Hello,

We make arm prostheses and sell them through orthopaedic workshops, whose technicians fit and look after them. We need a right myoelectric hand in the large size, with a quick-disconnect wrist and a below-elbow socket. We expect to sell 200 a year. Our wearers have a sound left hand.

The grip should settle round an uneven object without attention, and the index finger must be able to point alone. The thumb has to work against the side of the index finger and also against the fingertips. We want 30 N between thumb and two fingers, 15 N in a key grip, and a full close within 1.2 s. A 45 kg load carried on four hooked fingers must stay put with the power off. One digit must take 50 N when leaned on, and a bump on an outstretched finger shouldn't wreck its drive.

From base to middle fingertip the hand may be 210 mm long, and 105 mm across the knuckles. The whole arm may be 600 mm long and weigh 1.25 kg with its battery. It lives with sweat, rain and splashes, but nobody swims in it. A workshop must be able to replace the outer parts that wear.

These things are fixed. The limb is 72 mm across the bony points of the elbow and 58 mm above them, and ends about 125 mm below them. Our skin electrodes measure 27 x 18 x 10 mm, on 3 mm legs that span 45 mm. The 7.4 V battery measures 37 x 18.5 x 70 mm and may give 5 A. The wrist coupling has a hand half 34 mm across and a forearm half 44 mm across and 14.5 mm deep.

We have a general machine shop, and suppliers for sheet work, castings, mouldings, printed plastics and metals, heat treatment, coatings and electronics.

Regards,
Product management

## Design

**1. What the brief loads**

- Hook: 45 kg is 440 N, or 110 N a finger. Taken 30 mm from the knuckle, that is 3.3 N m in each finger. For wrist and socket I put the pull 52 mm off the arm's axis, which gives 23 N m.
- Leaning: 50 N on the middle finger's pad acts 83 mm from the knuckle and 41 mm from the middle joint. The middle joint turns about 1.25 times as fast as the knuckle when straight, so the drive feels a lever of 83 + 1.25 x 41 = 134 mm, or 6.7 N m. This sizes the drive.

**2. One motor for each digit**

A single larger motor with a balancing linkage would also settle round an object, but it can't let the index point alone. So there are five motors, each stopped by its own current limit.

A motor in the finger loses on room: it is 33 mm long, and the little finger has 35 mm between its two pivots. The motors therefore lie in the palm, and the thumb's lies in the thumb.

**3. A screw that holds without power**

A 3 x 0.5 mm lead screw climbs at about 3.4 degrees, less than its friction angle. It holds the hook load with no brake and no current.

Motor, screw and slider won't fit end to end. The drawn-in slider ends 52.6 mm below the knuckle axis; with a 4.5 mm bearing and the motor that makes 90 mm, and the little knuckle stands only 85 mm above the hand's base. So the motor lies behind the screw and drives it through 13 and 60 teeth of module 0.3. Three of the drives stand 19 mm apart at their wheels, which caps the wheel; it is 18.4 mm across.

- Force: 10.7 mN m at 2 A x 60/13 = 49.4 mN m; 2π x 49.4 x 0.32 / 0.5 = about 199 N, at 32% screw efficiency.
- Speed: 22.2 mm of stroke is 44 screw turns, or 205 motor turns. At 13,000 rpm that takes 0.95 s.

| Axis | Needed | Given |
|---|---|---|
| Knuckle, driving | 30 N from two fingers | 199 N x 12.1 mm = 2.4 N m each, peak; 0.8 lasting |
| Knuckle, holding | 6.7 N m / 12.1 mm = 554 N | thrust bearing rated 1.5 kN |
| Thumb flexion | 15 N x 100 mm = 1.5 N m | 166 N x 11.6 mm = 1.9 N m at 1.7 A |
| Thumb swing, by hand | stay where it is put | 0.9 N m detent |
| Wrist, by hand | stay where it is put | ratchet in the coupling |

Straight fingers, with the shortest crank, give 2.4/0.118 + 2.4/0.134 = 38 N for index and middle. I count on 35 N in the tripod pose after joint friction. The thumb only has to hold there, and its screw is locked.

**4. Fingers that fold when bumped**

The slider pulls a 12 mm bronze link, whose pin sits at the end of a curved slot in the first segment. A coil spring keeps it there, so the drive also opens the finger. A bump towards the palm runs the pin along the slot and folds the finger by about 26 degrees before the screw feels it.

A second link crosses from knuckle to outer segment and bends the middle joint. Leaning puts 50 x 41 / 4.6 = 446 N in it. It is dog-legged to pass the joint spring, and the 1.4 mm offset brings its 2.8 x 2 mm shank to about 325 MPa. That calls for quenched and tempered 42CrMo4.

In the hook, the link's pull outweighs the load and presses the knuckle onto its seat, while the drive housing bears under a 2.3 mm deck of the chassis. The small screws behind the housing only hold it in its seat.

**5. A thumb with two places**

A sixth motor for the swing would cost mass and current, and the wearer has a free hand. So the thumb swings 68 degrees by hand on a steel yoke, between two notches with a spring ball. A magnet tells the controller when it is opposed. Its slider pulls the tip and pushes on the yoke through two side links, so one screw bends both joints. The swing axis leans 6 degrees, so that the opposed thumb meets index and middle between them.

**6. Battery, wrist and limb**

The 18.5 mm battery is too thick for the space behind the palm's drives. There is room between the limb's end and the wrist, so it goes there with the switch and the charging socket.

The inner socket's wings close over the elbow, and the arm hangs on them. Collar and bulkhead, 80 mm apart, take the bending as 23/0.08 = 290 N each. The wrist tube is bonded into the outer socket over 16 mm, at 0.9 MPa under pull and bending together.

**7. Processes for 200 arms**

- Covers, finger shells, tube and sockets: sintered PA12. No tool has to be paid back, and bulkhead, ribs and clips come in one piece. A laminated socket would need these bonded in. Bores that carry pins are reamed. The sockets need sealing for washing, which isn't in the model yet.
- Chassis, knuckles, housings, caps, thumb mount: milled 7075-T6, since bearing seats and dowel holes must be true to each other.
- Wrist ring and plate: turned 6061-T6. Sliders and pivots: turned stainless 303. Bushes: turned acetal.
- Springs: coiled from stainless 301 wire.
- Links: laser-cut with reamed eyes, so the outline is free.
- Thumb yoke: milled 42CrMo4, with only the ball's track hardened.
- Pads, button and boot: pressed rubber. One finger pad fits all four fingers.
- Gears: hobbed, a stainless pinion on a brass wheel.
- Index and ring share all their pieces, and all four fingers share one drive.

Bought: motors with encoders, screw and nut sets, bearings, spring plunger, most pins, fasteners, wrist coupling, coaxial plug, switch, battery and electrodes.

**8. Leads and water**

Supply, ground and two signals cross the turning wrist through a four-pole coaxial plug. Each digit has a numbered plug, and the thumb's lead has slack between two clips. The controller keeps the five motors to 5 A together: 1 A a digit in a fist, 2 A each for index and middle in tripod.

An O-ring of 2 mm cord in a 1.55 mm gap seals each electrode. Foam seals the switch knob, and a tongue lies behind the seam of the covers. The boards' coating has yet to be specified. The finger joints stay open.

**9. Assembly**

1. Build the five drives: slider and nut, screw with wheel and bearing, motor, cap.
2. Close the outer finger halves over their springs and the thumb's shells over its drive, and bond the pads.
3. Put each drive on the chassis, then its knuckle and finger, and pin the link.
4. Add the thumb mount, wrist plate, coupling, ring, coaxial plug and main board.
5. Fit palm cover, thumb, back cover and boot.
6. Add carrier, power board and battery.
7. Bond the tube into the outer socket. Fit the electrodes to the inner socket and screw the two together.
8. Plug in the electrodes' leads, slide the ring into the tube, drive its six screws, and snap in the knob.

Service: the hand comes off at the coupling. The boot comes off whole once its two ties are cut. The battery is behind the six tube screws.

**10. Check against the brief**

- Tripod 30 N: 35 N estimated; to be tested.
- Key grip 15 N: 19 N by calculation, before joint friction; to be tested.
- Close in 1.2 s: 0.95 s if the motor holds 13,000 rpm; to be tested.
- 45 kg hook, power off: on the shortest crank each screw holds 3.3/0.0121 = 273 N, against a 1.5 kN bearing. The nylon fingers, the wrist coupling, the tube's screws and the hold on the elbow are to be tested.
- 50 N on one digit: the coupling link, at about 325 MPa against a yield of about 900, and the thrust bearing hold by calculation; the 2.3 mm deck under 554 N is still to be calculated, and the nylon segments are to be tested. The thumb's screw takes 50 x 100 / 11.6 = 431 N, within its bearing's rating; yoke and mount remain to be checked.
- Bump: the finger folds about 26 degrees. Beyond that the pin lands, and a knock of 550 N on the screw would put about 315 MPa in each M2 cap screw; to be tested. A bump from the palm side lands a shoulder on the knuckle instead; what then reaches screw and coupling link has to be worked out.
- Uneven objects, pointing: met, each digit has its own motor and current limit. Two thumb places: met, by notches 68 degrees apart.
- Hand 210 x 105 mm: met, 188 x 92 mm.
- Arm 600 mm: met, 532 mm.
- Fixed sizes: met. The inner socket is 72 mm wide at the bony points, 58 mm above them, and ends 128 mm below; coupling seats, electrodes and battery are drawn to your figures.
- Mass 1.25 kg: the pieces come to about 1.11 kg. With 40 g allowed for leads and the boards' parts I budget 1.15 kg; to be weighed.
- Sweat and splashes: open. No seal keeps water from passing the sliders to the motors, and the drive housings are bare 7075. Seal and coating must be chosen, then tested.
- Outer wear parts: met for the boot, and for the pads with knife and glue: they are bonded and must be cut off, but their seats are flat and open, and an orthopaedic workshop can bond on new ones.

What this costs: a fist closes at half the current of a tripod grip, a sideways push of about 11 N on the open thumb's pad swings it out of its notch, and the nut's way leaves only 0.5 mm of housing wall towards the motor. Whether 11 N is enough is a question to you, and the wall needs a strength sum before release.

design.py (build123d, millimetres) builds the pieces and their assembly, and ends with product, the parts list, where each made piece names the folder of its shop programs. Its other words: bodies: what moves as one, the first standing still; joins: how the copies of a body hold; joints: a tree, each at 0 in the pose drawn; stops: copies that meet at the end of a range; loops: pins that close a linkage; couples: gears, screws, belts and cables; followers: pushed along until they touch; springs: their two ends; order: each copy with the way it comes from, and how far; show: about six seconds of the product at work; stands: false if it is held, hung or bolted down; mounted: what a wall, door or bench holds; slings: cloth or cord fast to two bodies; bends: pressed aside as the other moves; carries: the load of its use; yearly: how many are made in a year; spec: the ratings, loads, sizes and flows of such a product; drives: what moves each axis; tools: tool points with their payload; harnesses: wires and cables with their ends, holds and runs, cut to length. Part 1 of 4:

FILE: design.py
"""Myoelectric right hand with five lead-screw drives, on a quick-disconnect wrist and a below-elbow socket."""

import functools
import math
from bisect import bisect
from collections import namedtuple
from itertools import accumulate, pairwise

from build123d import *


# A hole from its mouth: kind is drill, ream, tap, flat (counterbore), seat (a fit with a flat floor) or sink (90 degrees).
Bore = namedtuple("Bore", "at along d depth kind")
Finger = namedtuple("Finger", "name x y z fan first outer")
Coil = namedtuple("Coil", "wire turns free fitted")
# Half axes, fullness (2 is an ellipse), their turn, and a bulge with its direction.
Oval = namedtuple("Oval", "a b n turn bulge toward", defaults=(2, 0, 0, 0))
PX, NX, PY, NY, PZ, NZ = (1, 0, 0), (-1, 0, 0), (0, 1, 0), (0, -1, 0), (0, 0, 1), (0, 0, -1)


def polar(r, angle, centre=(0, 0)):
    return centre[0] + r * math.cos(math.radians(angle)), centre[1] + r * math.sin(math.radians(angle))


def turned(point, angle, centre=(0, 0)):
    return polar(point[1], angle + 90, polar(point[0], angle, centre))


# ---- Fits and small parts
PITCH = {1.6: 0.35, 2: 0.4, 2.5: 0.45, 3: 0.5, 5: 0.5, 10: 1.5}  # ISO metric coarse; M5 is fine
DRILL_POINT, REAM_STOCK, REAM_RUNOUT = 140, 0.2, 0.6
PIN_D, PIN_TIGHT, PIN_FREE = 2, 1.98, 2.05  # ISO 8734 dowel and its reamers
CROSS_D, CROSS_TIGHT, CROSS_FREE = 2.5, 2.48, 2.55  # ISO 8734 dowel and its reamers
SLOT_PIN_D, SLOT_PIN_TIGHT, CAP_PIN_D, CAP_PIN_TIGHT, CAP_PIN_FREE = 3, 2.98, 1.5, 1.48, 1.52  # dowels and their reamers
PIVOT_D, PIVOT_TIGHT, PIVOT_FREE = 4, 3.97, 4.03  # ISO 8734 dowel and its reamers
BUSH_D, BUSH_BORE, TRUNNION_L = 5.5, 4.08, 2  # the bore closes to 4.02 in its seat
PRESS, BEARING_FIT, GLUE_GAP = 0.03, 0.004, 0.04
TONGUE, FORK = 4.9, 5.1  # half widths in every finger joint
PIVOT_SHANK, PIVOT_SEAT, PIVOT_HEAD_D, PIVOT_HEAD_H, PIVOT_KEY_AF, LEAD_IN = 3.98, 7.5, 6, 1, 2.04, 0.3
FORMING_PILOT, NYLON_STOCK = 1.3, 0.015  # for 1.6 thread-forming screws; what a sintered hole leaves to its reamer
TIP_SCREW_HOLE = 2  # ISO 273 coarse, since bush and crank pin locate a tip's halves
FAR = 150

# ---- Fingers. Origin on the knuckle axis X, Y to the back of the hand, Z to the tip.
FINGERS = [Finger("index", 26.2, 4, 94.5, -0.5, 42, 44), Finger("middle", 5.7, 4.5, 94, -2, 42, 51),
           Finger("ring", -16.3, 4, 91, -5, 42, 44), Finger("little", -38, 3.5, 85, -9.5, 35, 35)]
INDEX, MIDDLE, RING, LITTLE = FINGERS
KNUCKLE_RANGE = 90
ANCHOR, CRANK, DRIVE_PIN = (4, 7.5), (-6, 5), (-9.5, 12.4)  # link pins in knuckle, outer and first segment
SLOT_MID, SLOT_END, SLOT_W, LINK_POCKET_TOP = (-9.3, 15), (-8.5, 17.6), SLOT_PIN_D + 0.2, 21.6  # a knock folds the finger by 26 degrees, until the pin lands on the slot's end
ROOT_EAR_R, EAR_R, LUG_R, DRIVE_LUG_R, HORN_R = 5.5, 4.8, 3, 3.5, 3.5
FLANK = math.degrees(math.atan2(*ANCHOR[::-1]) + math.acos((EAR_R - HORN_R) / math.hypot(*ANCHOR)))  # the way the knuckle's palm side faces
SHOULDER = [turned((EAR_R + 0.1, -s), FLANK) for s in (10, 5.7)]  # lands on that side when the straight finger is leaned on
LINK_T, LINK_SLOT, EYE_R, SHANK_R = 2, 2.4, 2.3, 1.4
DRIVE_LINK, DRIVE_LINK_T, DRIVE_EYE_R = 12, 3, 2.5
TIP_LENGTH, TIP_BEND, PAD_BACK = 23, 20, -1.6
SPRING_WIRE, SPRING_R, SPRING_COILS, SPRING_PITCH, SPRING_LEG, SPRING_FREE = 0.6, 3.4, 8, 0.62, 8.5, 50  # 950 MPa with the finger closed
SPRING_SEAT, SPRING_ROOM = SPRING_R + SPRING_WIRE / 2, 3.2
SLOT_SPRING, LITTLE_SLOT_SPRING, COIL_D, COIL_LEAN = Coil(0.5, 10, 15, 12), Coil(0.4, 7, 12.2, 9.5), 3.7, 2  # 5.8 and 2.8 N on the drive link's eye, 1050 MPa when solid
KNUCKLE_BASE, KNUCKLE_FRONT, KNUCKLE_BACK, KNUCKLE_SLOT_Z = -6.5, -2.5, 15, -1.5
KNUCKLE_SCREW_Y, KNUCKLE_SEAT_Z, KNUCKLE_DOWEL_Y = 11, -4, 5
HALF_SCREW_SEAT = 2.5

# ---- Drive, in the finger's frame
MODULE, PINION_TEETH, WHEEL_TEETH, SHIFT, BACKLASH = 0.3, 13, 60, 0.35, 0.03  # the pinion is shifted out, the wheel in
PINION_BORE, PINION_D, WHEEL_D, PINION_W, WHEEL_W = 2.04, MODULE * (PINION_TEETH + 2 + 2 * SHIFT), MODULE * (WHEEL_TEETH + 2 - 2 * SHIFT), 3, 2.5
SCREW_Y, SCREW_D, SCREW_TIP = -12, 4, -25.9
MOTOR_Y = SCREW_Y + MODULE * (PINION_TEETH + WHEEL_TEETH) / 2
MOTOR_D, MOTOR_L, MOTOR_PILOT, MOTOR_SHAFT, MOTOR_HOLE_X = 13, 33, 6, 2, 4.8
FOOT_Z, FOOT_TOP, FOOT_HALF, FOOT_FRONT = -57, -52, 7, -19
COLUMN_HALF, COLUMN_BACK, DECK_Z = 4.7, -7.7, -16.5
SEAT_Y, LUG_Y, LUG_TOP, SEAT_SCREWS, SEAT_GRIP = 9, 5.9, -40, (-54.5, -43), 2
THRUST_BORE, THRUST_D, THRUST_W, END_BUSH, END_FLOAT = 6, 12, 4.5, (3, 6, 3), 0.1  # F6-12M thrust bearing; bush: bore, outside, length
COLLAR_D, COLLAR_Z, JOURNAL_Z, SCREW_END, WHEEL_HUB_L = 5.6, -59.9, -60.8, -63.8, 2.5
WHEEL_TOP, PINION_Z = COLLAR_Z + WHEEL_W, COLLAR_Z + (WHEEL_W - PINION_W) / 2
THREAD_D, THREAD_Z = 3, -54.6
CAP_PLATE_Z, THUMB_PLATE_Z, CAP_Z, CAP_BACK, CAP_BOSS_R, CAP_EAR_R = -62.8, -62, -64.8, 3.4, 4.5, 2
CAP_PINS, CAP_SCREWS = [(5.5, 4.3), (-5.5, 4.3)], [(5.2, -1.7), (-5.2, -1.7)]  # a knock of 550 N on the lead screw gives 650 N, 315 MPa, in each M2
THUMB_CAP_PINS, THUMB_CAP_SCREWS = [(4.4, 1.5), (-4.4, 1.5)], [(7.6, -3.4), (-7.6, -3.4)]
MOTOR_TURN, HEAD_SLOT_W, HEAD_SLOT_Z = 45, 3.3, -54.7  # a finger motor's own screws lie sunk in the housing's foot and take no thrust
GUIDE_D, SLIDER_D, SLIDER_TOP, SLIDER_END, SLIDER_SLOT, SLIDER_SLOT_Z = 7, 6.95, 2.6, -29.9, 3.2, -2.8
NUT_D, NUT_L, NUT_HEAD_D, NUT_HEAD_H, NUT_FLATS, NUT_WAY, SLIDER_BORE, SLIDER_DEPTH = 5, 4.8, 7.5, 1.2, 7, 7.6, 4.5, 25.6
SLIDER_Z = DRIVE_PIN[1] - math.sqrt(DRIVE_LINK ** 2 - (DRIVE_PIN[0] - SCREW_Y) ** 2)

# ---- Thumb. Origin on the flexion axis X, Y to the nail side, Z along the lead screw.
SWING_AT, SWING_RANGE, SWING_DRAWN, MOUNT_TURN = (17.5, -26), 68, -101, 16
SWING_TILT, RAMP_X = 6, 6  # opposed, the thumb meets index and middle between them, and open it lets both close past it
FLEX_AT, THUMB_LEAN, THUMB_RANGE = (22.5, 35.5), 42, 45
THUMB_DRIVE_Z, THUMB_SLIDER_Z, THUMB_ANCHOR, THUMB_COLUMN = 47.5, 44, (9.5, 8), 31.5
THUMB_JOINT, THUMB_TIP_BEND, THUMB_CRANK = (4.5, 64.5), 27, (-9.5, 8)
THUMB_TIP_PIN = turned(THUMB_CRANK, THUMB_TIP_BEND, THUMB_JOINT)
SIDE_LINK_X, SIDE_LINK_T, TRUNNION_HALF, CHEEK_IN, CHEEK_OUT = 7.25, 1.5, 9.6, 9.7, 12.5
YOKE_PIN_L, YOKE_PIN_HEAD_D, YOKE_PIN_HEAD_H = 5.4, 4, 0.8  # pressed to its head, it ends 0.6 from the motor
CROSSHEAD_L, SPACER_D, SPACER_BORE, SPACER_L, SPACER_LEAD_IN = 18, 4.8, 2.6, 3.6, 0.5
RAIL_Y, RAIL_X, RAIL_FOOT = SPACER_D / 2 + 0.15, (GUIDE_D / 2 + 0.4, SIDE_LINK_X - 0.3), 33  # the link spacers roll between rails of the shells
HUB_R, HUB_Z, HUB_TOP, STOP_R, SENSOR_X, SENSOR_Z = 7, 11.1, 21.9, 5.3, -4.7, 13.6
PLUNGER_D, PLUNGER_L, BALL_D, DETENT_Z = 10, 19, 6, 20
TRACK_R, TRACK_Z, TRACK_RUN_OUT, BALL_Y, PLUNGER_Y = 12, 17.9, 24, 13.35, 12.2
VEE_ANGLE, VEE_ROOT_R, VEE_CREST_R = 84, 2.1, 0.8  # 60 N on the ball holds 0.9 N m without friction: 11 N on the open pad, after the boot's pull
MOUNT_TOP, MOUNT_THROAT, MOUNT_WEB, MOUNT_TAIL, MOUNT_STEP, MOUNT_SCREWS, MOUNT_SINK = 25, 7.4, 20.5, 27, 12, (12.5, 23.5), 7.6
WEB_FRONT, WEB_TOP, TRACK_THROAT, TRACK_FLOOR, SENSOR_L = 4.5, 27.2, TRACK_R + 0.4, 16, 14
DETENT_ANGLE = 90 + MOUNT_TURN - SWING_DRAWN
MAGNET_ANGLE = DETENT_ANGLE + SWING_RANGE + 35  # faces the sensor when the thumb is opposed
SHELL_SCREWS, SHELL_SEAT, SHELL_WALL = [(-6.7, 16.8), (-6.7, 21), (12.5, 37.5)], 5.8, 1.3
RIB_HALF, RIB_FRONT, RIB_TOP, SADDLE_TOP = 2.5, -8.6, 23, 46.5
SHELL_CLIP = (-COLUMN_HALF - 1.3, -1, 14.7)
THUMB_TIP_SCREWS, THUMB_PAD_AT, THUMB_PAD_TILT, THUMB_PAD_RISE = [(-0.5, 10), (-0.3, 21)], (-9.5, 11.8), -30, 0.6  # the pad covers heel and end
NAIL_STEP = [(2.9, 14.5, 2), (5.5, 11), (5.5, 28), (3.6, 28)]

# ---- Palm. Origin on the wrist axis at the hand's base.
HAND_Z = 345
COVER_WALL, SEAM_Y, CROWN_AT, CROWN_R, BACK_RISE = 1.6, 1, (20, -80), 161, 1.3
CORNER_RISE, CORNERS_FROM = 2.2, (-41, 36)  # the palm cover's corners stand up beside the deck
LAP_Y, LAP_T, LAP_PLAY, LAP_FOOT = (-1.5, 4), 0.9, 0.2, 5  # the back cover's tongue behind the seam
RIBS, RIB_PITCH, GROOVE_W, GROOVE_DEPTH = 8, 5.2, 1.4, 0.6
BUTTON_AT, BUTTON_W, BUTTON_H, BUTTON_SEAT, KEY_Z, KEY_TOP = (-3, 52), 14, 24, 25.8, 48, 21.7
BASE_Z, BASE_TOP, PLATE_FRONT, PLATE_BACK, BAR_BACK = 4, 8, 10.6, 16, 22
BAR_LEFT, BAR_RIGHT, BAR_R = -48.5, 40.5, 15
DECK_LEFT, DECK_RIGHT, DECK_FRONT, DECK_R, DECK_T, NOTCH_W = -44, 35, -13, 4, 2.3, 7.5
PLATE_LEFT, PLATE_RIGHT = [(-44.5, 58), (-37, 27), (-26.5, 12), (-20, BASE_Z)], [(18, BASE_Z), (18, BASE_TOP + 1, 6), (34.6, 34), (36.8, 58)]  # a wall of 1 or more beside the outer drives' seats
REBATE_R, CORNER_R = CROWN_R + BACK_RISE + 0.2, 2.1
RUN_OUTS = [[(x, CROWN_AT[1] + math.sqrt((REBATE_R - CORNER_R + 0.1) ** 2 - (x - CROWN_AT[0]) ** 2), CORNER_R) for x in ends]
            for ends in [(PLATE_LEFT[0][0], BAR_LEFT), (PLATE_RIGHT[-1][0], BAR_RIGHT)]]
BASE_PLAN = [(-20, PLATE_BACK), (-20, 0, 6), (-11, -13, 5), (8, -13, 6), (14.5, -20.5, 3), (21.5, -13.5, 3), (18, 0, 6), (18, PLATE_BACK)]
WINDOWS = [[(-39.5, 71, 3.2), (-36.5, 48.5, 3.2), (-7.5, 54, 3.2), (-7.5, 79.5, 3.2)],
           [(0.5, 81, 3.2), (0.5, 56, 3.2), (31.5, 56, 3.2), (31.5, 81.7, 3.2)]]
CLIP, CLIP_L, CLIP_BORE = Plane((15, -17.8, 43.5), x_dir=(2, 1, 0), z_dir=(-1, 2, 0.6)), 3.4, 2.1
PLUG_WINDOW, WINDOW_FLOOR = (-18, 12, 11, 28), 4
BOARD_X, BOARD_Y, BOARD_Z, BOARD_T = -3, 18.3, 13, 1
BOARD_PLAN = [(-17, 0), (17, 0), (30, 17), (30, 45), (-30, 45), (-30, 17)]
BOARD_HOLES = [(-19, 9), (19, 9), (-19, 31), (19, 31)]
BOARD_HOLE_D, WRIST_PLUG, SENSOR_PLUG = 2.2, (3, 6.2), (-10.5, 6.2)
MOTOR_PLUGS = {name: 11.9 * k for k, name in enumerate(["index", "thumb", "middle", "ring", "little"], -2)}
BOARD_SCREWS = [(BOARD_X - u, BOARD_Z + v) for u, v in BOARD_HOLES]
PALM_SCREWS, BACK_SCREWS, BACK_SEAT = [(-3.5, 66), (-22.5, 12.5)], [(-14.5, 7.5), (12.5, 7.5), (34.1, 66), (-41.2, 59)], 18

# ---- Wrist and socket, from the hand's base
BASE_D, PLATE_D, PLATE_Z, PLATE_RIM, RECESS_Z = 50, 45, -1, 0.2, 1.5
COUPLING_D, COUPLING_SEAT, COUPLING_Z, COUPLING_PCD, INSERT_PCD, COAX_D, COAX_BODY = 34, 44, -16, 22, 39, 12, 22
COUPLING_SCREWS = [polar(COUPLING_PCD / 2, 45 + 90 * k) for k in range(4)]
INSERT_SCREWS = [polar(INSERT_PCD / 2, 60 + 120 * k) for k in range(3)]
CARRIER_SCREWS = [polar(17.3, 90 + 120 * k) for k in range(3)]
FLANGE_D, FLANGE_Z = 29, -20.5  # of the coaxial plug
WRIST_D, WRIST_BORE, SPIGOT_D, COLLAR_TOP, COLLAR_END, WRIST_END = 54, 48, 47.6, -1.5, -17, -92
COLLAR_LINE = (WRIST_D / 2 - 0.3, -4.5, -4)  # a groove: radius of its floor, from, to
RING_RELIEF = (25, -13.5, -4.5)  # between the two lands of the coupling's seat
RING_FLOOR, RING_END, RING_BORE, RING_HOLE, COAX_END = -19, -28, 41, 26, -24
SUPPLY_SOCKET, SIGNAL_SOCKETS = (0, 2), [(3.8, -6.8), (-3.8, -6.8)]
WRIST_LINES = (-21, -28, -33.5, -47, -59.5, -74.5)
KNOB_Z, KNOB_L, KNOB_W, KNOB_H, SWITCH_TRAVEL, SWITCH_PEG = -59, 15, 11, 9, 2.4, 3
KNOB_STEM, KNOB_FORK, BLADE_T, BLADE_END, LEG_T, LEG_ROOT, LEG_ROOM, BARB, BARB_Z = 6.6, SWITCH_PEG + 0.3, 2.4, 20.5, 1, 32.5, 0.8, 0.65, 24.1
SWITCH_Z, KNOB_SLOT = KNOB_Z - SWITCH_TRAVEL / 2, (7.4, KNOB_STEM + SWITCH_TRAVEL + 0.8)
KNOB_LAND, KNOB_SEAL, KNOB_SEAL_T, KNOB_GAP = Plane((WRIST_D / 2 + 0.1, 0, SWITCH_Z), x_dir=PY, z_dir=PX), (11.6, 14, 2), 1.5, 1
PEG_TOP, PORT_D = 11.3, 11  # the port passes the charging plug's grip
JACK_Z, POWER_X, POWER_T, POWER_W, POWER_TOP, POWER_END = -75, 11, 1.6, 20, -33, -92
POWER_SCREWS, POWER_HOLE_D, BATTERY_PLUG, POWER_LEAD = [(6, -48), (6, -68.5)], 2.4, (0, -85.5), (0, -42)
JACK_PINS = [(1.7, 0), (0, -1.7), (-1.7, 0)]  # plus, thermistor, minus
VOLTS, SUPPLY_AMPS = 7.4, 5
SPINE_FRONT, SPINE_BACK, SPINE_HALF, DISC_Z = 11, 13.5, 14.5, -22.5
SPINE_RIB_X, SPINE_RIB_W, SPINE_RIB_Y, STEADY_D, STEADY_Z = 6.5, 2.5, 18, 7, -179
POST_Y, POST_R, POST_CLIP_X, POST_CLIP_Z, POST_CLIP_BORE = -14, 2, 3.8, -44, 2.3
CELL_D, CELL_L, BATTERY_TOP, STRAP_W = 18.5, 70, -100, 16  # 7.4 V 2200 mAh pack
TUBE_SCREW_Z, TUBE_SCREW_ANGLES = -24.5, (-42, -18, 42, 138, 198, 222)  # the 45 kg hook gives 156 N a screw at most, 17 MPa in the tube
SKIRT_D, SKIRT_BORE, SKIRT_END, BOND_LINE = 49.7, 45.7, -108, 0.15  # bonded in the socket's neck: 0.9 MPa of shear at 23 N m and 440 N
SOCKET_WALL, SOCKET_X, LIMB_X, RIM_HALF_X, RIM_HALF_Y, RIM_Z, RIM_TOP, RIM_SCREW_Z = 2.2, -3.5, -0.7, 43, 41, -300, -288, -294
LINER_PLAY, RIM_FLANGE, BULKHEAD_Z, BULKHEAD_T, LEAD_WAY = 0.15, 2, -215, 2.5, (73, 16)  # collar and bulkhead, 80 apart, take the forearm's moment
BANDS, BAND_RISE = [(-251, 14, -4), (-280, 13, 0)], 0.6  # height, width, slant
ELECTRODE, ELECTRODE_R, ELECTRODE_LEG, ELECTRODE_Z, ELECTRODE_X = (27, 18, 10), 5, (3, 45, 7.5), -243, 27  # standard 27 x 18 x 10 electrode
WINDOW_PLAY, WINDOW_FRAME, SEAL_CORD, SEAL_GLAND, SEAL_GROOVE, SEAL_Z = 0.25, 2.9, 2, 1.55, 2.6, 3.8  # the O-ring is squeezed 22%

# ---- Skins: z, x from and to, y from and to, fullness, y of the widest line
PALM = [(0.5, -27, 26.5, -26, 26, 2, 3), (5, -31, 29, -26, 26, 2.2, 3), (15, -37, 33, -25, 26.5, 2.8, 3), (24, -41, 36.5, -24.5, 27, 4.4, 3),
        (38, -44.5, 39.5, -22, 27, 5, 3), (55, -49, 41, -18.5, 27, 4, 3), (66, -50.5, 41.5, -17.5, 26, 4, 3), (78, -49, 41.5, -17, 23.5, 4, 3), (88, -47, 41, -16.5, 22, 4, 3)]
THUMB = [(13, -11.5, 11.5, -11.5, 20, 3, 3), (20, -11.5, 11.5, -10.5, 20, 3, 3), (28, -11.5, 11.5, -7, 20, 3, 3), (36, -11.5, 11.5, -6, 18, 3, 3),
         (45, -11, 11, -6, 14.5, 3, 2.5), (55, -10, 10, -6.5, 11, 3, 2.5), (72, -8.3, 8.3, -6, 10, 3.5, 3)]
THUMB_TIP = [(3, -8, 8, -12, 4.8, 2.6, -2), (12, -9, 9, -13, 4.5, 2.6, -2), (21, -8.5, 8.5, -10.5, 3.6, 2.5, -1.5), (26, -7.3, 7.3, -8, 3.3, 2.4, -1), (32.5, -6.5, 6.5, -6, 3.2, 2.3, -0.5)]
OPENING, OPENING_AT = Oval(23.5, 17.2), Pos(20.3, -18.6, 27.8) * Rot(0, 0, 18) * Rot(88, 0, 54)  # in the palm, for the thumb: X to the web, Z outward
WEB_SIDE, FOLD_FLAT, NECK_Z, NECK_L, NECK_WALL = 210, 10.4, 26, 3.8, 1.2
NECK, NECK_AT = Oval(10.5, 12.9, 3, -WEB_SIDE), Pos(0, 6.1, NECK_Z) * Rot(0, 0, WEB_SIDE)  # the groove round the thumb
# Hoops round opening and neck: from and to outward, from and to along Z.
SEAT_HOOPS, SEAT_FLOOR, SEAT_ROOM = [(0, 1.4, 0, 2.2), (0, 2.5, 2.2, 3.1)], 1, 4.7  # the palm cover's collar and lip
BEAD_HOOPS, BEAD_TIE = [(1.4, 3.5, 0, 2.2), (2.5, 4, 2.2, 3.2)], (3.5, 4.3, 0.3, 2.1)
CUFF_HOOPS, CUFF_TIE = [(0, 2.7, 0, 1), (0, 1, 1, 3), (0, 1.5, 3, NECK_L)], (1, 1.8, 1.1, 2.9)
TIE_HEAD, TIE_HEAD_AT = (2.8, 3.6, 3.4), -70  # behind the thumb
BOOT_WALL, BOOT_FROM, BOOT_TO = 1, 3.1, 2.1  # the wall's middle, outside opening and neck
BOOT = [((-1, -1.5, 7.5), 5, Oval(25, 19.3, 1.9, -5, 7, -75)), ((3, -3, 14), 19, Oval(22, 17, 2, -5, 5, -60)),  # centre and tilt over the opening: the heel,
        ((11, -5.5, 16.2), 31, Oval(18.9, 15.6, 2.7, -5)), ((17, -6, 19.5), 52, Oval(16.5, 18.3, 2.8, -20, 4.5, -15)),  # then root and crest of each fold,
        ((24, -6, 18.8), 57, Oval(18.6, 14.9, 2.5, 5)), ((27, -6.5, 20), 57, Oval(19.1, 17.6, 3, -10, 4, -5)),
        ((29, -6.5, 23.1), 60, Oval(14.4, 17.1, 2.6, -20)), ((36, -6.5, 26.6), 72, Oval(12.9, 16.2, 3, -15, 10.5, -5))]
PATCH_AT, PATCH, PATCH_TURN, PATCH_RISE = (25, 15.5), (9, 6, 1.5), 40, 1
SOCKET = [(RIM_Z, SOCKET_X - RIM_HALF_X, SOCKET_X + RIM_HALF_X, -RIM_HALF_Y, RIM_HALF_Y, 2, 0),
          (RIM_TOP, SOCKET_X - RIM_HALF_X, SOCKET_X + RIM_HALF_X, -RIM_HALF_Y, RIM_HALF_Y, 2, 0),
          (-264, -46, 43.5, -42, 42, 2, 0), (-240, -43.5, 42, -41, 41, 2, 0), (-212, -41.5, 41.5, -39, 39, 2, 0), (-182, -39, 40.5, -37, 37, 2, 0), (-167, -37, 40, -36, 36, 2, 0),
          (-153, -34, 39.5, -34, 34, 2, 0), (-138, -30.5, 36, -31.5, 31.5, 2, 0), (-126, -28.5, 32.5, -29.5, 29.5, 2, 0), (-105, -27.5, 31, -28.5, 28.5, 2, 0), (WRIST_END, -27, 29.5, -27.5, 27.5, 2, 0)]
LINER_X, LINER_Y = RIM_HALF_X - SOCKET_WALL - LINER_PLAY, RIM_HALF_Y - SOCKET_WALL - LINER_PLAY
LINER = [(z, x - a, x + a, -b, b, 2, 0) for z, x, a, b in
         [(-HAND_Z - 1, SOCKET_X, 34, 35), (-333, SOCKET_X, 31, 34), (-310, SOCKET_X, 38, 35.5), (RIM_TOP, SOCKET_X, 36, 35),  # 58 wide above the epicondyles, 72 over them
          (-258, LIMB_X, 30.5, 34.5), (-228, LIMB_X, 29, 31.5), (-180, LIMB_X, 26, 27)]]
BRIM_R, BRIM_PROUD, WING_END = 3, 0.3, -342.5  # the brim is rolled outward
BRIM = [(-45, -302.5), (-22, -302.5, 8), (-15, WING_END, 12), (17, WING_END, 12), (24, -313, 8), (45, -313)]  # trim line: elbow crease, wings, olecranon
BLISTER = [(-253, 37, 45.5, -9, 9, 2.5, 0), (-243, 37, 45.5, -9, 9, 2.5, 0), (-231, 37, 42.5, -7, 7, 2.5, 0)]


def first_rows(length):
    return [(-7, -8.6, 8.6, -11, 10, 4, 1), (4, -8.8, 8.8, -14, 10.5, 3.6, 4), (13, -8.5, 8.5, -15, 10.5, 3.3, 4), (length - 15, -7.4, 7.4, length / 4 - 23, 9, 2.8, 2),
            (length - 6, -8.1, 8.1, -9.5, 7.6, 3, 1), (length + 6, -8.1, 8.1, -9, 7.6, 3.6, 1)]


def outer_rows(length):
    bend, drop = length - TIP_LENGTH, math.tan(math.radians(TIP_BEND))
    tip = [(bend + s, -w, w, -s * drop - t, -s * drop + t, 2.5, -s * drop) for s, w, t in [(7, 7, 6.8), (14, 6.8, 6.4), (TIP_LENGTH, 6.3, 5.4)]]
    return [(0, -7.4, 7.4, -6, 6.6, 2.8, 0), (bend / 2, -7.5, 7.5, -6.2, 7, 2.7, 0), (bend, -7, 7, -6, 6.6, 2.5, -0.3), *tip]


def on_finger(f, x, z):
    """A point of a finger's frame, as x and z of the palm."""
    return turned((x, z), -f.fan, (f.x, f.z))


def finger_bore(f, y, d, depth, kind):
    (x, z), (u, w) = on_finger(f, 0, KNUCKLE_BASE), turned((0, -1), -f.fan)
    return Bore((x, f.y + y, z), (u, 0, w), d, depth, kind)


def radial_bore(r, angle, z, d, depth, kind):
    return Bore((*polar(r, angle), z), (*polar(-1, angle), 0), d, depth, kind)


def outer_screws(length):
    return [(1.5, 11.6), *(turned((1.3, s), TIP_BEND, (0, length - TIP_LENGTH)) for s in (6, 17))]


def pivot_bores(y, z):
    return [Bore((10, y, z), NX, PIVOT_D, 20, "ream"), *(Bore((10 * s, y, z), (-s, 0, 0), PIVOT_HEAD_D + 0.3, 10 - PIVOT_SEAT, "flat") for s in (1, -1))]


def first_bores(length):
    return [*pivot_bores(0, 0), Bore((9, 0, length), NX, PIVOT_TIGHT, 18, "ream")]


def half_bores(side, crank, screws):
    """Bush seat, link pin and screws of one half of a fingertip; the heads lie in the half on +X."""
    out = (side, 0, 0)
    fixing = [Bore((0, *p), out, TIP_SCREW_HOLE, 9, "drill") if side > 0 else Bore((0, *p), out, FORMING_PILOT, 4.2, "flat") for p in screws]
    heads = [Bore((10, *p), NX, 3.3, 10 - HALF_SCREW_SEAT, "flat") for p in screws if side > 0]
    return [Bore((0, 0, 0), out, BUSH_D, 6, "ream"), Bore((0, *crank), out, CROSS_TIGHT, 6, "ream"), *fixing, *heads]


def shell_bores(side):
    fixing = [Bore((0, *p), PX, 1.8, 12, "drill") if side > 0 else Bore((0, *p), NX, FORMING_PILOT, 6.6, "flat") for p in SHELL_SCREWS]
    return [*pivot_bores(*THUMB_JOINT), *fixing, *(Bore((12, *p), NX, 3.3, 12 - SHELL_SEAT, "flat") for p in SHELL_SCREWS if side > 0)]


def motor_holes(turn=0):
    return [polar(s * MOTOR_HOLE_X, turn, (0, MOTOR_Y)) for s in (1, -1)]


def cap_bores(pins, screws):
    return [Bore((0, SCREW_Y, JOURNAL_Z), NZ, 4.2, 4.5, "drill"), Bore((0, SCREW_Y, JOURNAL_Z), NZ, END_BUSH[1] - PRESS, END_BUSH[2], "seat"),
            *(Bore((*p, FOOT_Z), NZ, CAP_PIN_FREE, 6, "ream") for p in pins),
            Bore((0, MOTOR_Y, FOOT_Z), NZ, 5.4, FOOT_Z - JOURNAL_Z, "flat"), *(Bore((*p, FOOT_Z), NZ, 2.2, 6.3, "drill") for p in screws)]


def drive_bores(top, open_z, pins, screws, motor_turn=0):
    """The nut's head runs in the guide's wider lower part, whose end stops the digit when it is open."""
    return [Bore((0, SCREW_Y, top), NZ, GUIDE_D - REAM_STOCK, 3, "drill"), Bore((0, SCREW_Y, top), NZ, GUIDE_D + 2 * LEAD_IN, GUIDE_D / 2 + LEAD_IN, "sink"),
            Bore((0, SCREW_Y, FOOT_Z), PZ, GUIDE_D, top - FOOT_Z, "ream"), Bore((0, SCREW_Y, FOOT_Z), PZ, NUT_WAY, open_z + SLIDER_END - FOOT_Z, "flat"),
            Bore((0, SCREW_Y, FOOT_Z), PZ, THRUST_D + 0.1, WHEEL_TOP + THRUST_W - FOOT_Z, "seat"), *(Bore((*p, FOOT_Z), PZ, CAP_PIN_TIGHT, 5.2, "ream") for p in pins),
            Bore((0, MOTOR_Y, FOOT_Z), PZ, MOTOR_PILOT, 6, "ream"), *(Bore((*p, FOOT_Z), PZ, 1.7, 6, "drill") for p in motor_holes(motor_turn)),
            *(Bore((*p, FOOT_Z), PZ, 2, 5.9, "tap") for p in screws)]


HOUSING_BORES = [*drive_bores(DECK_Z, SLIDER_Z, CAP_PINS, CAP_SCREWS, MOTOR_TURN), *(Bore((0, SEAT_Y, z), NY, 2, 4.2, "tap") for z in SEAT_SCREWS)]
THUMB_HOUSING_BORES = [*drive_bores(THUMB_COLUMN - THUMB_DRIVE_Z, THUMB_SLIDER_Z - THUMB_DRIVE_Z, THUMB_CAP_PINS, THUMB_CAP_SCREWS),
                       *(Bore((s * TRUNNION_HALF, SCREW_Y, -THUMB_DRIVE_Z), (-s, 0, 0), d, depth, kind) for s in (1, -1) for d, depth, kind in [(BUSH_D, TRUNNION_L, "seat"), (4.3, 3.4, "flat")]),
                       *(Bore((RIB_HALF, y + SCREW_Y, z - THUMB_DRIVE_Z), NX, 1.7, 2 * RIB_HALF + 0.5, "drill") for y, z in SHELL_SCREWS[:2])]
CAP_BORES = cap_bores(CAP_PINS, CAP_SCREWS)
THUMB_CAP_BORES = [*cap_bores(THUMB_CAP_PINS, THUMB_CAP_SCREWS), *(Bore((*p, FOOT_Z), NZ, 1.7, 5.5, "drill") for p in motor_holes())]
KNUCKLE_BORES = [Bore((TONGUE, 0, 0), NX, BUSH_D, 10.3, "ream"), Bore((TONGUE, *ANCHOR), NX, PIN_TIGHT, 10.3, "ream"),
                 Bore((0, KNUCKLE_SCREW_Y, KNUCKLE_BASE), PZ, 2.7, 3, "drill"), Bore((0, KNUCKLE_DOWEL_Y, KNUCKLE_BASE), PZ, PIN_FREE, 5.3, "ream"),
                 Bore((0, KNUCKLE_SCREW_Y, 10), NZ, 5, 10 - KNUCKLE_SEAT_Z, "flat")]
SLIDER_BORES = [Bore((SLIDER_D / 2, 0, 0), NX, CROSS_TIGHT, 7.5, "ream")]
NUT_SEAT = Bore((0, 0, SLIDER_END), PZ, NUT_D, NUT_L + 1.2, "tap")
PIVOT_BORE, PIVOT_KEY = Bore((0, 0, -2 * PIVOT_SEAT), PZ, 2.5, 6, "tap"), Bore((0, 0, PIVOT_HEAD_H), NZ, 2, 3, "drill")
YOKE_BORES = [Bore((CHEEK_OUT, *FLEX_AT), NX, PIVOT_TIGHT, 24.5, "ream"), Bore((0, 0, HUB_Z), PZ, PIVOT_FREE, 11.3, "ream"), Bore((0, STOP_R, HUB_Z), PZ, CROSS_TIGHT, 11.3, "ream"),
              *(Bore((s * CHEEK_OUT, *turned(THUMB_ANCHOR, -THUMB_LEAN, FLEX_AT)), (-s, 0, 0), CROSS_TIGHT, 3.5, "ream") for s in (1, -1)),
              radial_bore(HUB_R, MAGNET_ANGLE, SENSOR_Z, 3.1, 2.2, "flat")]
MOUNT_BORES = [Bore((0, 0, MOUNT_TOP), NZ, PIVOT_D, 17.5, "ream"), Bore((0, MOUNT_SCREWS[0], BASE_TOP), PZ, 3, 7.8, "tap"), Bore((0, MOUNT_SCREWS[1], BASE_TOP), PZ, 3, 5.2, "tap"),
               *(Bore((0, 0, z), inward, PIVOT_HEAD_D + 0.3, (MOUNT_TOP - BASE_TOP) / 2 - PIVOT_SEAT, "flat") for z, inward in [(MOUNT_TOP, NZ), (BASE_TOP, PZ)]),
               Bore((0, MOUNT_WEB, DETENT_Z), NY, PLUNGER_D, 11.3, "tap"), Bore((SENSOR_X, MOUNT_WEB, SENSOR_Z), NY, 3.1, SENSOR_L, "drill")]
RAMP = Pos(RAMP_X, SWING_AT[1], BASE_TOP) * Rot(0, -SWING_TILT, 0)  # the mount's seat on the chassis
SWING_BASE = RAMP * Pos(SWING_AT[0] - RAMP_X, 0, -BASE_TOP)
MOUNT_FIXINGS = [Plane(SWING_BASE * Rot(0, 0, MOUNT_TURN) * Pos(0, y, 0)) for y in MOUNT_SCREWS]
MOUNT_FIXINGS = [p.offset((BASE_Z - p.origin.Z) / p.z_dir.Z) for p in MOUNT_FIXINGS]
RAMP_BORES = [Bore(tuple(p.origin), tuple(p.z_dir), 3.4, 5.5, "drill") for p in MOUNT_FIXINGS]
DRIVE_FIXINGS = [(on_finger(f, 0, z), f.y + SEAT_Y + SEAT_GRIP) for f in FINGERS for z in SEAT_SCREWS]
CHASSIS_BORES = [*(Bore((x, PLATE_BACK, z), NY, 2.2, 4.5, "drill") for (x, z), _ in DRIVE_FIXINGS), *(Bore((x, PLATE_BACK, z), NY, 4.3, PLATE_BACK - y, "flat") for (x, z), y in DRIVE_FIXINGS),
                 *(Bore((x, BOARD_Y, z), NY, 2, 8.6, "tap") for x, z in BOARD_SCREWS), *(Bore((x, PLATE_BACK, z), NY, 2, 6.3, "tap") for x, z in BACK_SCREWS),
                 *(Bore((x, PLATE_BACK, z), NY, 2.4, 6, "drill") for x, z in PALM_SCREWS),
                 Bore((0, 0, BASE_Z), PZ, COAX_D + 0.2, 4.5, "drill"), *(Bore((*p, BASE_Z), PZ, 3, 5.2, "tap") for p in COUPLING_SCREWS),
                 *(finger_bore(f, KNUCKLE_SCREW_Y, 2.5, 8.5, "tap") for f in FINGERS), *(finger_bore(f, KNUCKLE_DOWEL_Y, PIN_TIGHT, 8.2, "ream") for f in FINGERS)]
PLATE_BORES = [Bore((*p, BASE_Z), NZ, 3.4, 3, "drill") for p in COUPLING_SCREWS]
RING_BORES = [*(Bore((*p, COUPLING_Z), NZ, 3.4, 3.5, "drill") for p in INSERT_SCREWS), *(Bore((*p, COUPLING_Z), NZ, 2.5, 4.2, "tap") for p in CARRIER_SCREWS),
              *(radial_bore(SPIGOT_D / 2, a, TUBE_SCREW_Z, 3, 5.2, "tap") for a in TUBE_SCREW_ANGLES)]
RING_POCKETS = [Bore((*p, RING_END), PZ, 6.2, RING_FLOOR - RING_END, "seat") for p in INSERT_SCREWS]


# ======== Outlines and skins

def wrap(*circles):
    """The outline of a band laid anticlockwise round circles (u, v, r); a negative r is a hollow, 0 a corner."""
    lines, edges = [], []
    for (u, v, r), (p, q, s) in zip(circles, circles[1:] + circles[:1]):
        heading = math.degrees(math.atan2(q - v, p - u) + math.asin((r - s) / math.hypot(p - u, q - v)))
        lines.append((polar(r, heading - 90, (u, v)), polar(s, heading - 90, (p, q)), heading))
    for (a, b, heading), (c, _, _) in zip(lines, lines[1:] + lines[:1]):
        edges.append(Edge.make_line(a, b))
        if math.dist(b, c) > 1e-6:
            edges.append(Edge.make_tangent_arc(b, polar(1, heading), c))
    return Face(Wire(edges))


def outline(*corners):
    """An anticlockwise polygon of corners (u, v), or (u, v, r) where they are rounded."""
    circles = []
    for a, b, c in zip(corners[-1:] + corners[:-1], corners, corners[1:] + corners[:1]):
        here, r = Vector(b[:2]), b[2] if len(b) > 2 else 0
        back, on = (Vector(a[:2]) - here).normalized(), (Vector(c[:2]) - here).normalized()
        centre = here + (back + on) * (r / abs(on.cross(back).Z)) if r else here
        circles.append((centre.X, centre.Y, math.copysign(r, on.cross(back).Z)))
    return wrap(*circles)


def oblong(u0, u1, v0, v1, r=0):
    return outline((u0, v0, r), (u1, v0, r), (u1, v1, r), (u0, v1, r))


def disc(centre, r):
    return Face(Wire.make_circle(r, Plane((*centre, 0))))


def along_x(face, x0, x1):
    """An outline in Y and Z, drawn out along X."""
    return Solid.extrude(Plane.YZ.offset(x0) * face, (x1 - x0, 0, 0))


def along_y(face, y0, y1):
    """An outline in X and Z, drawn out along Y."""
    return Solid.extrude(Plane.XZ.offset(-y0) * face, (0, y1 - y0, 0))


def along_z(face, z0, z1):
    return Solid.extrude(Plane.XY.offset(z0) * face, (0, 0, z1 - z0))


def pilot(bore):
    """Diameter and full-size depth of the drill that opens a hole."""
    if bore.kind == "tap":
        return round(bore.d - PITCH[bore.d], 2), bore.depth + 1.6 * PITCH[bore.d]
    if bore.kind == "ream":
        return round(bore.d - REAM_STOCK, 1), bore.depth + REAM_RUNOUT
    return bore.d, bore.depth


def point_length(d):
    return d / 2 / math.tan(math.radians(DRILL_POINT / 2))


def holes(bores, stock=0):
    """Cuts the holes from the piece that is being built."""
    for bore in bores:
        (d, depth), r = pilot(bore), (bore.d - stock * (bore.kind == "ream")) / 2
        wall = {"sink": [(r, 0), (0, r)], "flat": [(r, 0), (r, depth), (0, depth)], "seat": [(r, 0), (r, depth), (0, depth)], "drill": [(r, 0), (r, depth), (0, depth + point_length(d))]}.get(
            bore.kind, [(r, 0), (r, bore.depth), (d / 2, bore.depth), (d / 2, depth), (0, depth + point_length(d))])
        tool = Solid.revolve(Plane.XZ * outline((0, 0), *wall), 360, Axis.Z)
        add(Plane(bore.at, z_dir=bore.along) * tool, mode=Mode.SUBTRACT)


def section(z, x0, x1, y0, y1, n, mid):
    """A skin's outline at height z. n: 2 an ellipse, 3 full, 6 nearly square."""
    x, half, edges = (x0 + x1) / 2, (x1 - x0) / 2, []
    for high in (y1 - mid, y0 - mid):
        turns = [k * math.pi / 200 for k in range(201)]
        fine = [(x + half * math.copysign(abs(math.cos(t)) ** (2 / n), math.cos(t)), mid + high * round(math.sin(t), 12) ** (2 / n), z) for t in turns]
        run = [0, *accumulate(map(math.dist, fine, fine[1:]))]
        spots = [(bisect(run, s) - 1, s) for s in (run[-1] * k / 12 for k in range(1, 12))]
        between = [Vector(fine[i]) + (Vector(fine[i + 1]) - Vector(fine[i])) * ((s - run[i]) / (run[i + 1] - run[i])) for i, s in spots]
        ways = [Vector(0, math.copysign(run[-1] / 12, way * high), 0) for way in (1, -1)]
        edges.append(Edge.make_spline([Vector(fine[0]), *between, Vector(fine[-1])], ways, parameters=list(range(13)), scale=False))
    return Wire(edges)


def dome(row, depth):
    """Rows that close a skin's end over that depth."""
    z, x0, x1, y0, y1, n, mid = row
    x = (x0 + x1) / 2
    return [(z + depth * (1 - math.sqrt(1 - f * f)), x + (x0 - x) * f, x + (x1 - x) * f, mid + (y0 - mid) * f, mid + (y1 - mid) * f, n, mid)
            for f in (0.12, 0.2, 0.3, 0.4, 0.5, 0.6, 0.7, 0.8, 0.87, 0.93, 0.97)]

def even(rows, count):
    """Rows at even steps, on curves that pass through the given ones without overshooting."""
    steps = [math.hypot(b[0] - a[0], max(abs(v - u) for u, v in zip(a[1:5], b[1:5]))) for a, b in zip(rows, rows[1:])]
    rates = [[(v - u) / h for u, v in zip(a, b)] for a, b, h in zip(rows, rows[1:], steps)]
    slopes = [rates[0], *([2 * p * q / (p + q) if p * q > 0 else 0 for p, q in zip(a, b)] for a, b in zip(rates, rates[1:])), rates[-1]]
    out = []
    for i in range(count):
        s, k = i * sum(steps) / (count - 1), 0
        while k < len(steps) - 1 and s > steps[k]:
            s, k = s - steps[k], k + 1
        t, h = s / steps[k], steps[k]
        out.append([(1 + 2 * t) * (1 - t) ** 2 * a + t * (1 - t) ** 2 * h * p + t * t * (3 - 2 * t) * b + t * t * (t - 1) * h * q
                    for a, b, p, q in zip(rows[k], rows[k + 1], slopes[k], slopes[k + 1])])
    return out


def skin(rows, wall=0, start=0, end=0, past=1, count=20):
    """A smooth solid through rows, or the room that lies a wall inside it. start and end: depth of a dome there; a room runs past an open end."""
    def slope(k, i):
        a, b = rows[max(k - 1, 0)], rows[min(k + 1, len(rows) - 1)]
        return (b[i] - a[i]) / (b[0] - a[0])

    rows = [(r[0], *(r[i] + wall * math.hypot(1, slope(k, i)) * (1 if i % 2 else -1) for i in range(1, 5)), *r[5:]) for k, r in enumerate(rows)]
    for way, depth in ((1, start), (-1, end)):
        first, *rest = rows[::way]
        first = (first[0] + way * (wall if depth else -past * bool(wall)), *first[1:])
        rows = ((dome(first, way * (depth - wall)) if depth else [first]) + rest)[::way]
    return Solid.make_loft([section(*r) for r in even(rows, count)])


def on_oval(oval, angle, out=0):
    u, v = polar(1, angle - oval.turn)
    r = (abs(u / (oval.a + out)) ** oval.n + abs(v / (oval.b + out)) ** oval.n) ** (-1 / oval.n)
    return Vector(polar(r + oval.bulge * math.cos(math.radians(angle - oval.toward) / 2) ** 8, angle))


def round_oval(oval, out=0, place=Location()):
    return [Plane(place).from_local_coords(on_oval(oval, angle, out)) for angle in range(90, 450, 10)]


def loop(points):
    """A smooth closed line through points, in two runs."""
    twice = points + points
    return Wire([Edge.make_spline(twice[a:b + 1], [(twice[k + 1] - twice[k - 1]) * ((b - a) / 2) for k in (a, b)], parameters=[k / (b - a) for k in range(b - a + 1)], scale=False)
                 for a, b in pairwise((0, len(points) // 4, len(points)))])


def oval_block(oval, out, z0, z1):
    return along_z(Face(loop(round_oval(oval, out))), z0, z1)


def hoop(oval, inner, outer, z0, z1):
    return along_z(Face(loop(round_oval(oval, outer)), [loop(round_oval(oval, inner))]), z0, z1)


# ======== Fingers

def make_knuckle():
    with BuildPart() as knuckle:
        with BuildSketch(Plane.YZ):
            add(wrap((0, 0, EAR_R), (KNUCKLE_FRONT, KNUCKLE_BASE, 0), (KNUCKLE_BACK, KNUCKLE_BASE, 0), (KNUCKLE_BACK - 12, -2.5, 12), (*ANCHOR, HORN_R)))
        extrude(amount=TONGUE, both=True)
        with Locations((0, 0, KNUCKLE_SLOT_Z)):
            Box(LINK_SLOT, FAR, FAR, align=(Align.CENTER, Align.CENTER, Align.MIN), mode=Mode.SUBTRACT)
        holes(KNUCKLE_BORES)
    return knuckle.part


COIL_SEAT = Plane((0, *DRIVE_PIN), x_dir=PX, z_dir=(0, *polar(1, 90 - COIL_LEAN))).offset(DRIVE_EYE_R)


def first_segment(length, coil):
    (pin_y, pin_z), coil_end = DRIVE_PIN, COIL_SEAT.offset(coil.fitted).origin
    relief = coil_end.Z + 4.5
    with BuildPart() as segment:
        with BuildSketch(Plane.YZ):  # ears and drive lug
            add(wrap((0, 0, ROOT_EAR_R), (12, 14, 0), (12, length - 11, 0), (0, length, EAR_R), (-10.5, length - 3, -5),
                     (coil_end.Y, coil_end.Z - 1, 3.3), (pin_y, pin_z, DRIVE_LUG_R), (-8.5, 6, -2.7)))
        extrude(amount=10, both=True)
        add(skin(first_rows(length)), mode=Mode.INTERSECT)
        with BuildSketch(Plane.YZ):  # forks for the knuckle and the outer segment; the spring's leg bears under the back wall
            add(outline((-15, -8), (15, -8), (15, 12.6), (3.5, 12.6, 1.5), *SHOULDER, (-15, 7.5)))
            add(outline((-15, length - 8), (-8, length - 8), (-5.5, length - 10.5), (SPRING_SEAT, length - 10.5, 1), (SPRING_SEAT, length - 5.2), (15, length - 5.2), (15, length + 8), (-15, length + 8)))
        extrude(amount=FORK, both=True, mode=Mode.SUBTRACT)
        with BuildSketch(Plane((0, -5.5, relief), x_dir=PX, z_dir=(0, *polar(1, 210)))):  # U-shaped relief
            add(oblong(-6, 6, 0, 20, 5.9))
        extrude(amount=12, mode=Mode.SUBTRACT)
        with BuildSketch(Plane.YZ):  # passage of the coupling link
            add(outline((-5, 6), (6.5, 6), (6.5, 9), (5.5, 18), (SPRING_SEAT - 0.5, length - 11), (0, length - 7), (-9.2, length - 7), (-4.8, length - 17)))
        extrude(amount=LINK_SLOT / 2 + 0.3, both=True, mode=Mode.SUBTRACT)
        with BuildSketch(Plane.YZ):  # pocket of the drive link
            add(outline((-15, 6), (-4.5, 6), (-3.6, LINK_POCKET_TOP), (-8.5, LINK_POCKET_TOP), (-15, 15)))
        extrude(amount=DRIVE_LINK_T / 2 + 0.2, both=True, mode=Mode.SUBTRACT)
        with BuildSketch(Plane.YZ):
            SlotArc(Edge.make_three_point_arc(DRIVE_PIN, SLOT_MID, SLOT_END), SLOT_W)
        extrude(amount=10, both=True, mode=Mode.SUBTRACT)
        with BuildSketch(COIL_SEAT.offset(coil.fitted)):  # the slot spring's way in and its seat
            Circle(COIL_D / 2 + 0.15)
        extrude(amount=-coil.fitted - 8, mode=Mode.SUBTRACT)
        holes(first_bores(length), NYLON_STOCK)
    return segment.part


def make_first_segment():
    return first_segment(INDEX.first, SLOT_SPRING)


def make_little_first_segment():
    return first_segment(LITTLE.first, LITTLE_SLOT_SPRING)


def pad_seat(length):
    """Where a pad's flat back lies on an outer segment."""
    return Pos(0, 0, length - TIP_LENGTH) * Rot(TIP_BEND, 0, 0) * Pos(0, PAD_BACK, 2)


THUMB_PAD_SEAT = Pos(0, *THUMB_PAD_AT) * Rot(THUMB_PAD_TILT, 0, 0)


def pad_room(slant=8):
    return along_x(outline((0, 0), (0, 40), (-15, 40), polar(16, 180 - slant)), -15, 15)


def outer_half(length, side):
    with BuildPart() as half:
        add(skin(outer_rows(length), end=6))
        with BuildSketch(Plane.YZ):  # room for the first segment's ears
            add(outline((-12, -2), (12, -2), (12, 2), (-0.5, EAR_R + 0.9, 5), (-4.5, 8, 5), (-12, 17)))
            add(outline((-12, 6), (-4, 6), (-7.5, 20), (-12, 20)))  # sloping flat on the palm side
        extrude(amount=10, both=True, mode=Mode.SUBTRACT)
        with BuildSketch(Plane.YZ):  # tongue and crank
            add(wrap((0, 0, EAR_R), (4, 10, 0), (-3, 10, 0), (*CRANK, LUG_R)))
        extrude(amount=TONGUE, both=True)
        with BuildSketch(Plane.YZ):  # spring and its leg
            add(wrap((0, 0, SPRING_SEAT + 0.5), (-6, -3, 0), (-6, -7, 0), (7, -7, 0), (7, 2.5, 0)))
            add(oblong(1, SPRING_SEAT, 0, SPRING_LEG + 0.5))
        extrude(amount=SPRING_ROOM, both=True, mode=Mode.SUBTRACT)
        with BuildSketch(Plane.YZ):  # eye of the coupling link
            add(outline((-12, -7), (0, -7), (0, 3), (-3, 8.2, 1), (-12, 9.5)))
        extrude(amount=LINK_SLOT / 2, both=True, mode=Mode.SUBTRACT)
        add(pad_seat(length) * pad_room(), mode=Mode.SUBTRACT)
        split(bisect_by=Plane.YZ, keep=Keep.TOP if side > 0 else Keep.BOTTOM)
        holes(half_bores(side, CRANK, outer_screws(length)), NYLON_STOCK)
    return half.part


def make_outer_segment():
    return outer_half(INDEX.outer, -1)


def make_outer_cap():
    return outer_half(INDEX.outer, 1)


def make_middle_outer_segment():
    return outer_half(MIDDLE.outer, -1)


def make_middle_outer_cap():
    return outer_half(MIDDLE.outer, 1)


def make_little_outer_segment():
    return outer_half(LITTLE.outer, -1)


def make_little_outer_cap():
    return outer_half(LITTLE.outer, 1)


def make_finger_pad():
    with BuildPart() as pad:
        add(pad_seat(INDEX.outer).inverse() * skin(outer_rows(INDEX.outer), end=6))
        add(pad_room(), mode=Mode.INTERSECT)
    return pad.part


def link(path, thickness, eye_r, shank_r, bores):
    """A flat link along a path, with an eye at each end."""
    with BuildPart() as plate:
        with BuildSketch() as flat:
            for a, b in zip(path, path[1:]):
                add(wrap((*a, shank_r), (*b, shank_r)))
            with Locations(path[0], path[-1]):
                Circle(eye_r)
            roots = [v for v in flat.vertices() if any(abs(math.dist((v.X, v.Y), p) - eye_r) < 1e-4 for p in (path[0], path[-1]))
                     and any(v.distance_to(e) < 1e-4 for e in flat.edges().filter_by(GeomType.LINE))]
            fillet(roots, 1.5)
        extrude(amount=thickness)
        holes(bores)
    return plate.part


def link_bores(path, thickness, sizes=(PIN_FREE, CROSS_FREE)):
    return [Bore((*p, thickness), NZ, d, thickness + 0.5, "ream") for p, d in zip((path[0], path[-1]), sizes)]


def coupling_path(length):
    """The dog-leg passes the spring on the middle pivot."""
    return [ANCHOR, (CRANK[0] + 0.3, length - 2), (CRANK[0], length + CRANK[1])]


DRIVE_PATH = [(SCREW_Y, SLIDER_Z), DRIVE_PIN]
DRIVE_LINK_BORES = link_bores(DRIVE_PATH, DRIVE_LINK_T, (CROSS_FREE, SLOT_PIN_TIGHT))
TIP_PATH, SIDE_PATH = [(0, THUMB_SLIDER_Z), THUMB_TIP_PIN], [THUMB_ANCHOR, (0, THUMB_SLIDER_Z)]
THUMB_LINK_BORES, SIDE_LINK_BORES = link_bores(TIP_PATH, DRIVE_LINK_T, (CROSS_FREE, CROSS_FREE)), link_bores(SIDE_PATH, SIDE_LINK_T, (CROSS_FREE, CROSS_FREE))


def make_coupling_link():
    return link(coupling_path(INDEX.first), LINK_T, EYE_R, SHANK_R, link_bores(coupling_path(INDEX.first), LINK_T))


def make_little_coupling_link():
    return link(coupling_path(LITTLE.first), LINK_T, EYE_R, SHANK_R, link_bores(coupling_path(LITTLE.first), LINK_T))


def make_drive_link():
    return link(DRIVE_PATH, DRIVE_LINK_T, DRIVE_EYE_R, 1.5, DRIVE_LINK_BORES)


def make_joint_spring():
    """Torsion spring about Z; it sits wound up by SPRING_FREE degrees and takes up the links' play."""
    width = SPRING_COILS * SPRING_PITCH
    with BuildPart() as spring:
        with BuildSketch(Plane.XZ), Locations((SPRING_R, 0)):
            Rectangle(SPRING_WIRE - 0.04, width + SPRING_WIRE - 0.1)
        revolve(axis=Axis.Z)
        for side in (1, -1):
            with BuildSketch(Plane((SPRING_R, 0, side * width / 2), z_dir=(0, side * 2 * math.pi * SPRING_R, side * SPRING_PITCH))):
                Circle(SPRING_WIRE / 2)
            extrude(amount=SPRING_LEG)
    return spring.part


def coil_spring(coil):
    """Keeps the drive pin at its slot's end, so that the drive also opens the finger; only a knock works it."""
    with BuildPart() as spring:
        with BuildSketch():
            Circle(COIL_D / 2)
            Circle(COIL_D / 2 - coil.wire, mode=Mode.SUBTRACT)
        extrude(amount=coil.fitted)
    return spring.part


def make_slot_spring():
    return coil_spring(SLOT_SPRING)


def make_little_slot_spring():
    return coil_spring(LITTLE_SLOT_SPRING)


def revolved(profile, bores=()):
    """A turned piece from its half section (radius, z)."""
    with BuildPart() as piece:
        with BuildSketch(Plane.XZ):
            add(outline(*profile))
        revolve(axis=Axis.Z)
        holes(bores)
    return piece.part


def plain_bush(length):
    with BuildPart() as bush:
        with BuildSketch():
            Circle((BUSH_D + 2 * PRESS) / 2)
        extrude(amount=length)
        chamfer(bush.edges().sort_by(Axis.Z)[-1], LEAD_IN)
        Hole(BUSH_BORE / 2)
    return bush.part


def make_bush():
    """As long as the tongue is wide, so the fork keeps it in; in a middle joint it is also the spring's arbor."""
    return plain_bush(2 * TONGUE)


def make_trunnion_bush():
    return plain_bush(TRUNNION_L)


def make_pivot():
    with BuildPart() as pivot:
        with BuildSketch():
            Circle(PIVOT_HEAD_D / 2)
        extrude(amount=PIVOT_HEAD_H)
        with BuildSketch():
            Circle(PIVOT_SHANK / 2)
        extrude(amount=-2 * PIVOT_SEAT)
        chamfer(pivot.edges().sort_by(Axis.Z)[0], LEAD_IN)
        holes([PIVOT_BORE, PIVOT_KEY])
        with BuildSketch(Plane.XY.offset(PIVOT_HEAD_H)):  # a key holds it against its screw
            RegularPolygon(PIVOT_KEY_AF / 2, 6, major_radius=False)
        extrude(amount=-PIVOT_KEY.d, mode=Mode.SUBTRACT)
    return pivot.part


# ======== Drives

HEEL = [(x, y, FOOT_HALF - abs(x)) for x, y in (CAP_SCREWS[0], *CAP_PINS, CAP_SCREWS[1])]
THUMB_HEEL = [(*THUMB_CAP_SCREWS[0], CAP_EAR_R), *((s * (FOOT_HALF - 2.5), CAP_BACK - 2.5, 2.5) for s in (1, -1)), (*THUMB_CAP_SCREWS[1], CAP_EAR_R)]


def make_drive_housing():
    front = SCREW_Y - COLUMN_HALF
    with BuildPart() as housing:
        with BuildSketch(Plane.YZ):  # foot and seat
            add(outline((FOOT_FRONT, FOOT_Z), (SEAT_Y, FOOT_Z), (SEAT_Y, LUG_TOP), (LUG_Y, LUG_TOP), (LUG_Y, FOOT_TOP), (FOOT_FRONT, FOOT_TOP)))
        extrude(amount=FOOT_HALF, both=True)
        with BuildSketch(Plane.YZ):  # the slider's guide, which bears under the deck
            add(outline((FOOT_FRONT, FOOT_TOP), (COLUMN_BACK, FOOT_TOP), (COLUMN_BACK, DECK_Z), (front, DECK_Z), (front, FOOT_TOP + 4, 4)))
        extrude(amount=COLUMN_HALF, both=True)
        with BuildSketch(Plane.XY.offset(FOOT_Z)), Locations((0, MOTOR_Y)):  # heads of the motor's screws
            SlotCenterToCenter(2 * MOTOR_HOLE_X, HEAD_SLOT_W, rotation=MOTOR_TURN)
        extrude(amount=HEAD_SLOT_Z - FOOT_Z, mode=Mode.SUBTRACT)
        holes(HOUSING_BORES)
    return housing.part


def make_thumb_housing():
    front, block_top, top = SCREW_Y - COLUMN_HALF, 4.5 - THUMB_DRIVE_Z, THUMB_COLUMN - THUMB_DRIVE_Z
    with BuildPart() as housing:
        with BuildSketch(Plane.XY.offset(FOOT_Z)):
            add(wrap((-TRUNNION_HALF, SCREW_Y, 0), (TRUNNION_HALF, SCREW_Y, 0), *THUMB_HEEL))
        extrude(amount=FOOT_TOP - FOOT_Z)
        with BuildSketch(Plane.XY.offset(FOOT_Z)):  # trunnion block
            add(oblong(-TRUNNION_HALF, TRUNNION_HALF, FOOT_FRONT, COLUMN_BACK))
        extrude(amount=block_top - FOOT_Z)
        with BuildSketch(Plane.YZ):
            add(outline((FOOT_FRONT, block_top), (COLUMN_BACK, block_top), (COLUMN_BACK, top), (front, top), (front, block_top + 2.5, 4)))
        extrude(amount=COLUMN_HALF, both=True)
        with BuildSketch(Plane.YZ):  # rib for the shells
            add(wrap((front + 0.5, 8 - THUMB_DRIVE_Z, 0), (front + 0.5, RIB_TOP + 4 - THUMB_DRIVE_Z, 0),
                     *((y + SCREW_Y, z - THUMB_DRIVE_Z, y - RIB_FRONT) for y, z in SHELL_SCREWS[1::-1])))
        extrude(amount=RIB_HALF, both=True)
        holes(THUMB_HOUSING_BORES)
    return housing.part


def gear_cap(heel, plate_z, bores):
    with BuildPart() as cap:
        with BuildSketch(Plane.XY.offset(plate_z)):
            add(wrap((0, SCREW_Y, CAP_BOSS_R), *heel))
        extrude(amount=FOOT_Z - plate_z)
        with BuildSketch(Plane.XY.offset(CAP_Z)):  # bearing boss and its rib
            add(wrap((0, SCREW_Y, CAP_BOSS_R), (0, MOTOR_Y + 1, 2.7)))
        extrude(amount=plate_z - CAP_Z)
        with BuildSketch(Plane.XY.offset(JOURNAL_Z)), Locations((0, SCREW_Y)):
            Circle(WHEEL_D / 2 + 0.6)
        extrude(amount=FAR, mode=Mode.SUBTRACT)
        holes(bores)
    return cap.part


def make_gear_cap():
    return gear_cap(HEEL, CAP_PLATE_Z, CAP_BORES)


def make_thumb_gear_cap():  # wider and shorter than a finger's, to pass under the boot
    return gear_cap(THUMB_HEEL, THUMB_PLATE_Z, THUMB_CAP_BORES)


JOURNAL_R, SEAT_R = END_BUSH[0] / 2 - 0.015, (SCREW_D + PRESS) / 2
SEAT_TOP, RELIEF_R = COLLAR_Z + 2, SCREW_D / 2 - 0.01  # the seat grips the wheel's disc only, so that its thin hub keeps its size in the bearing
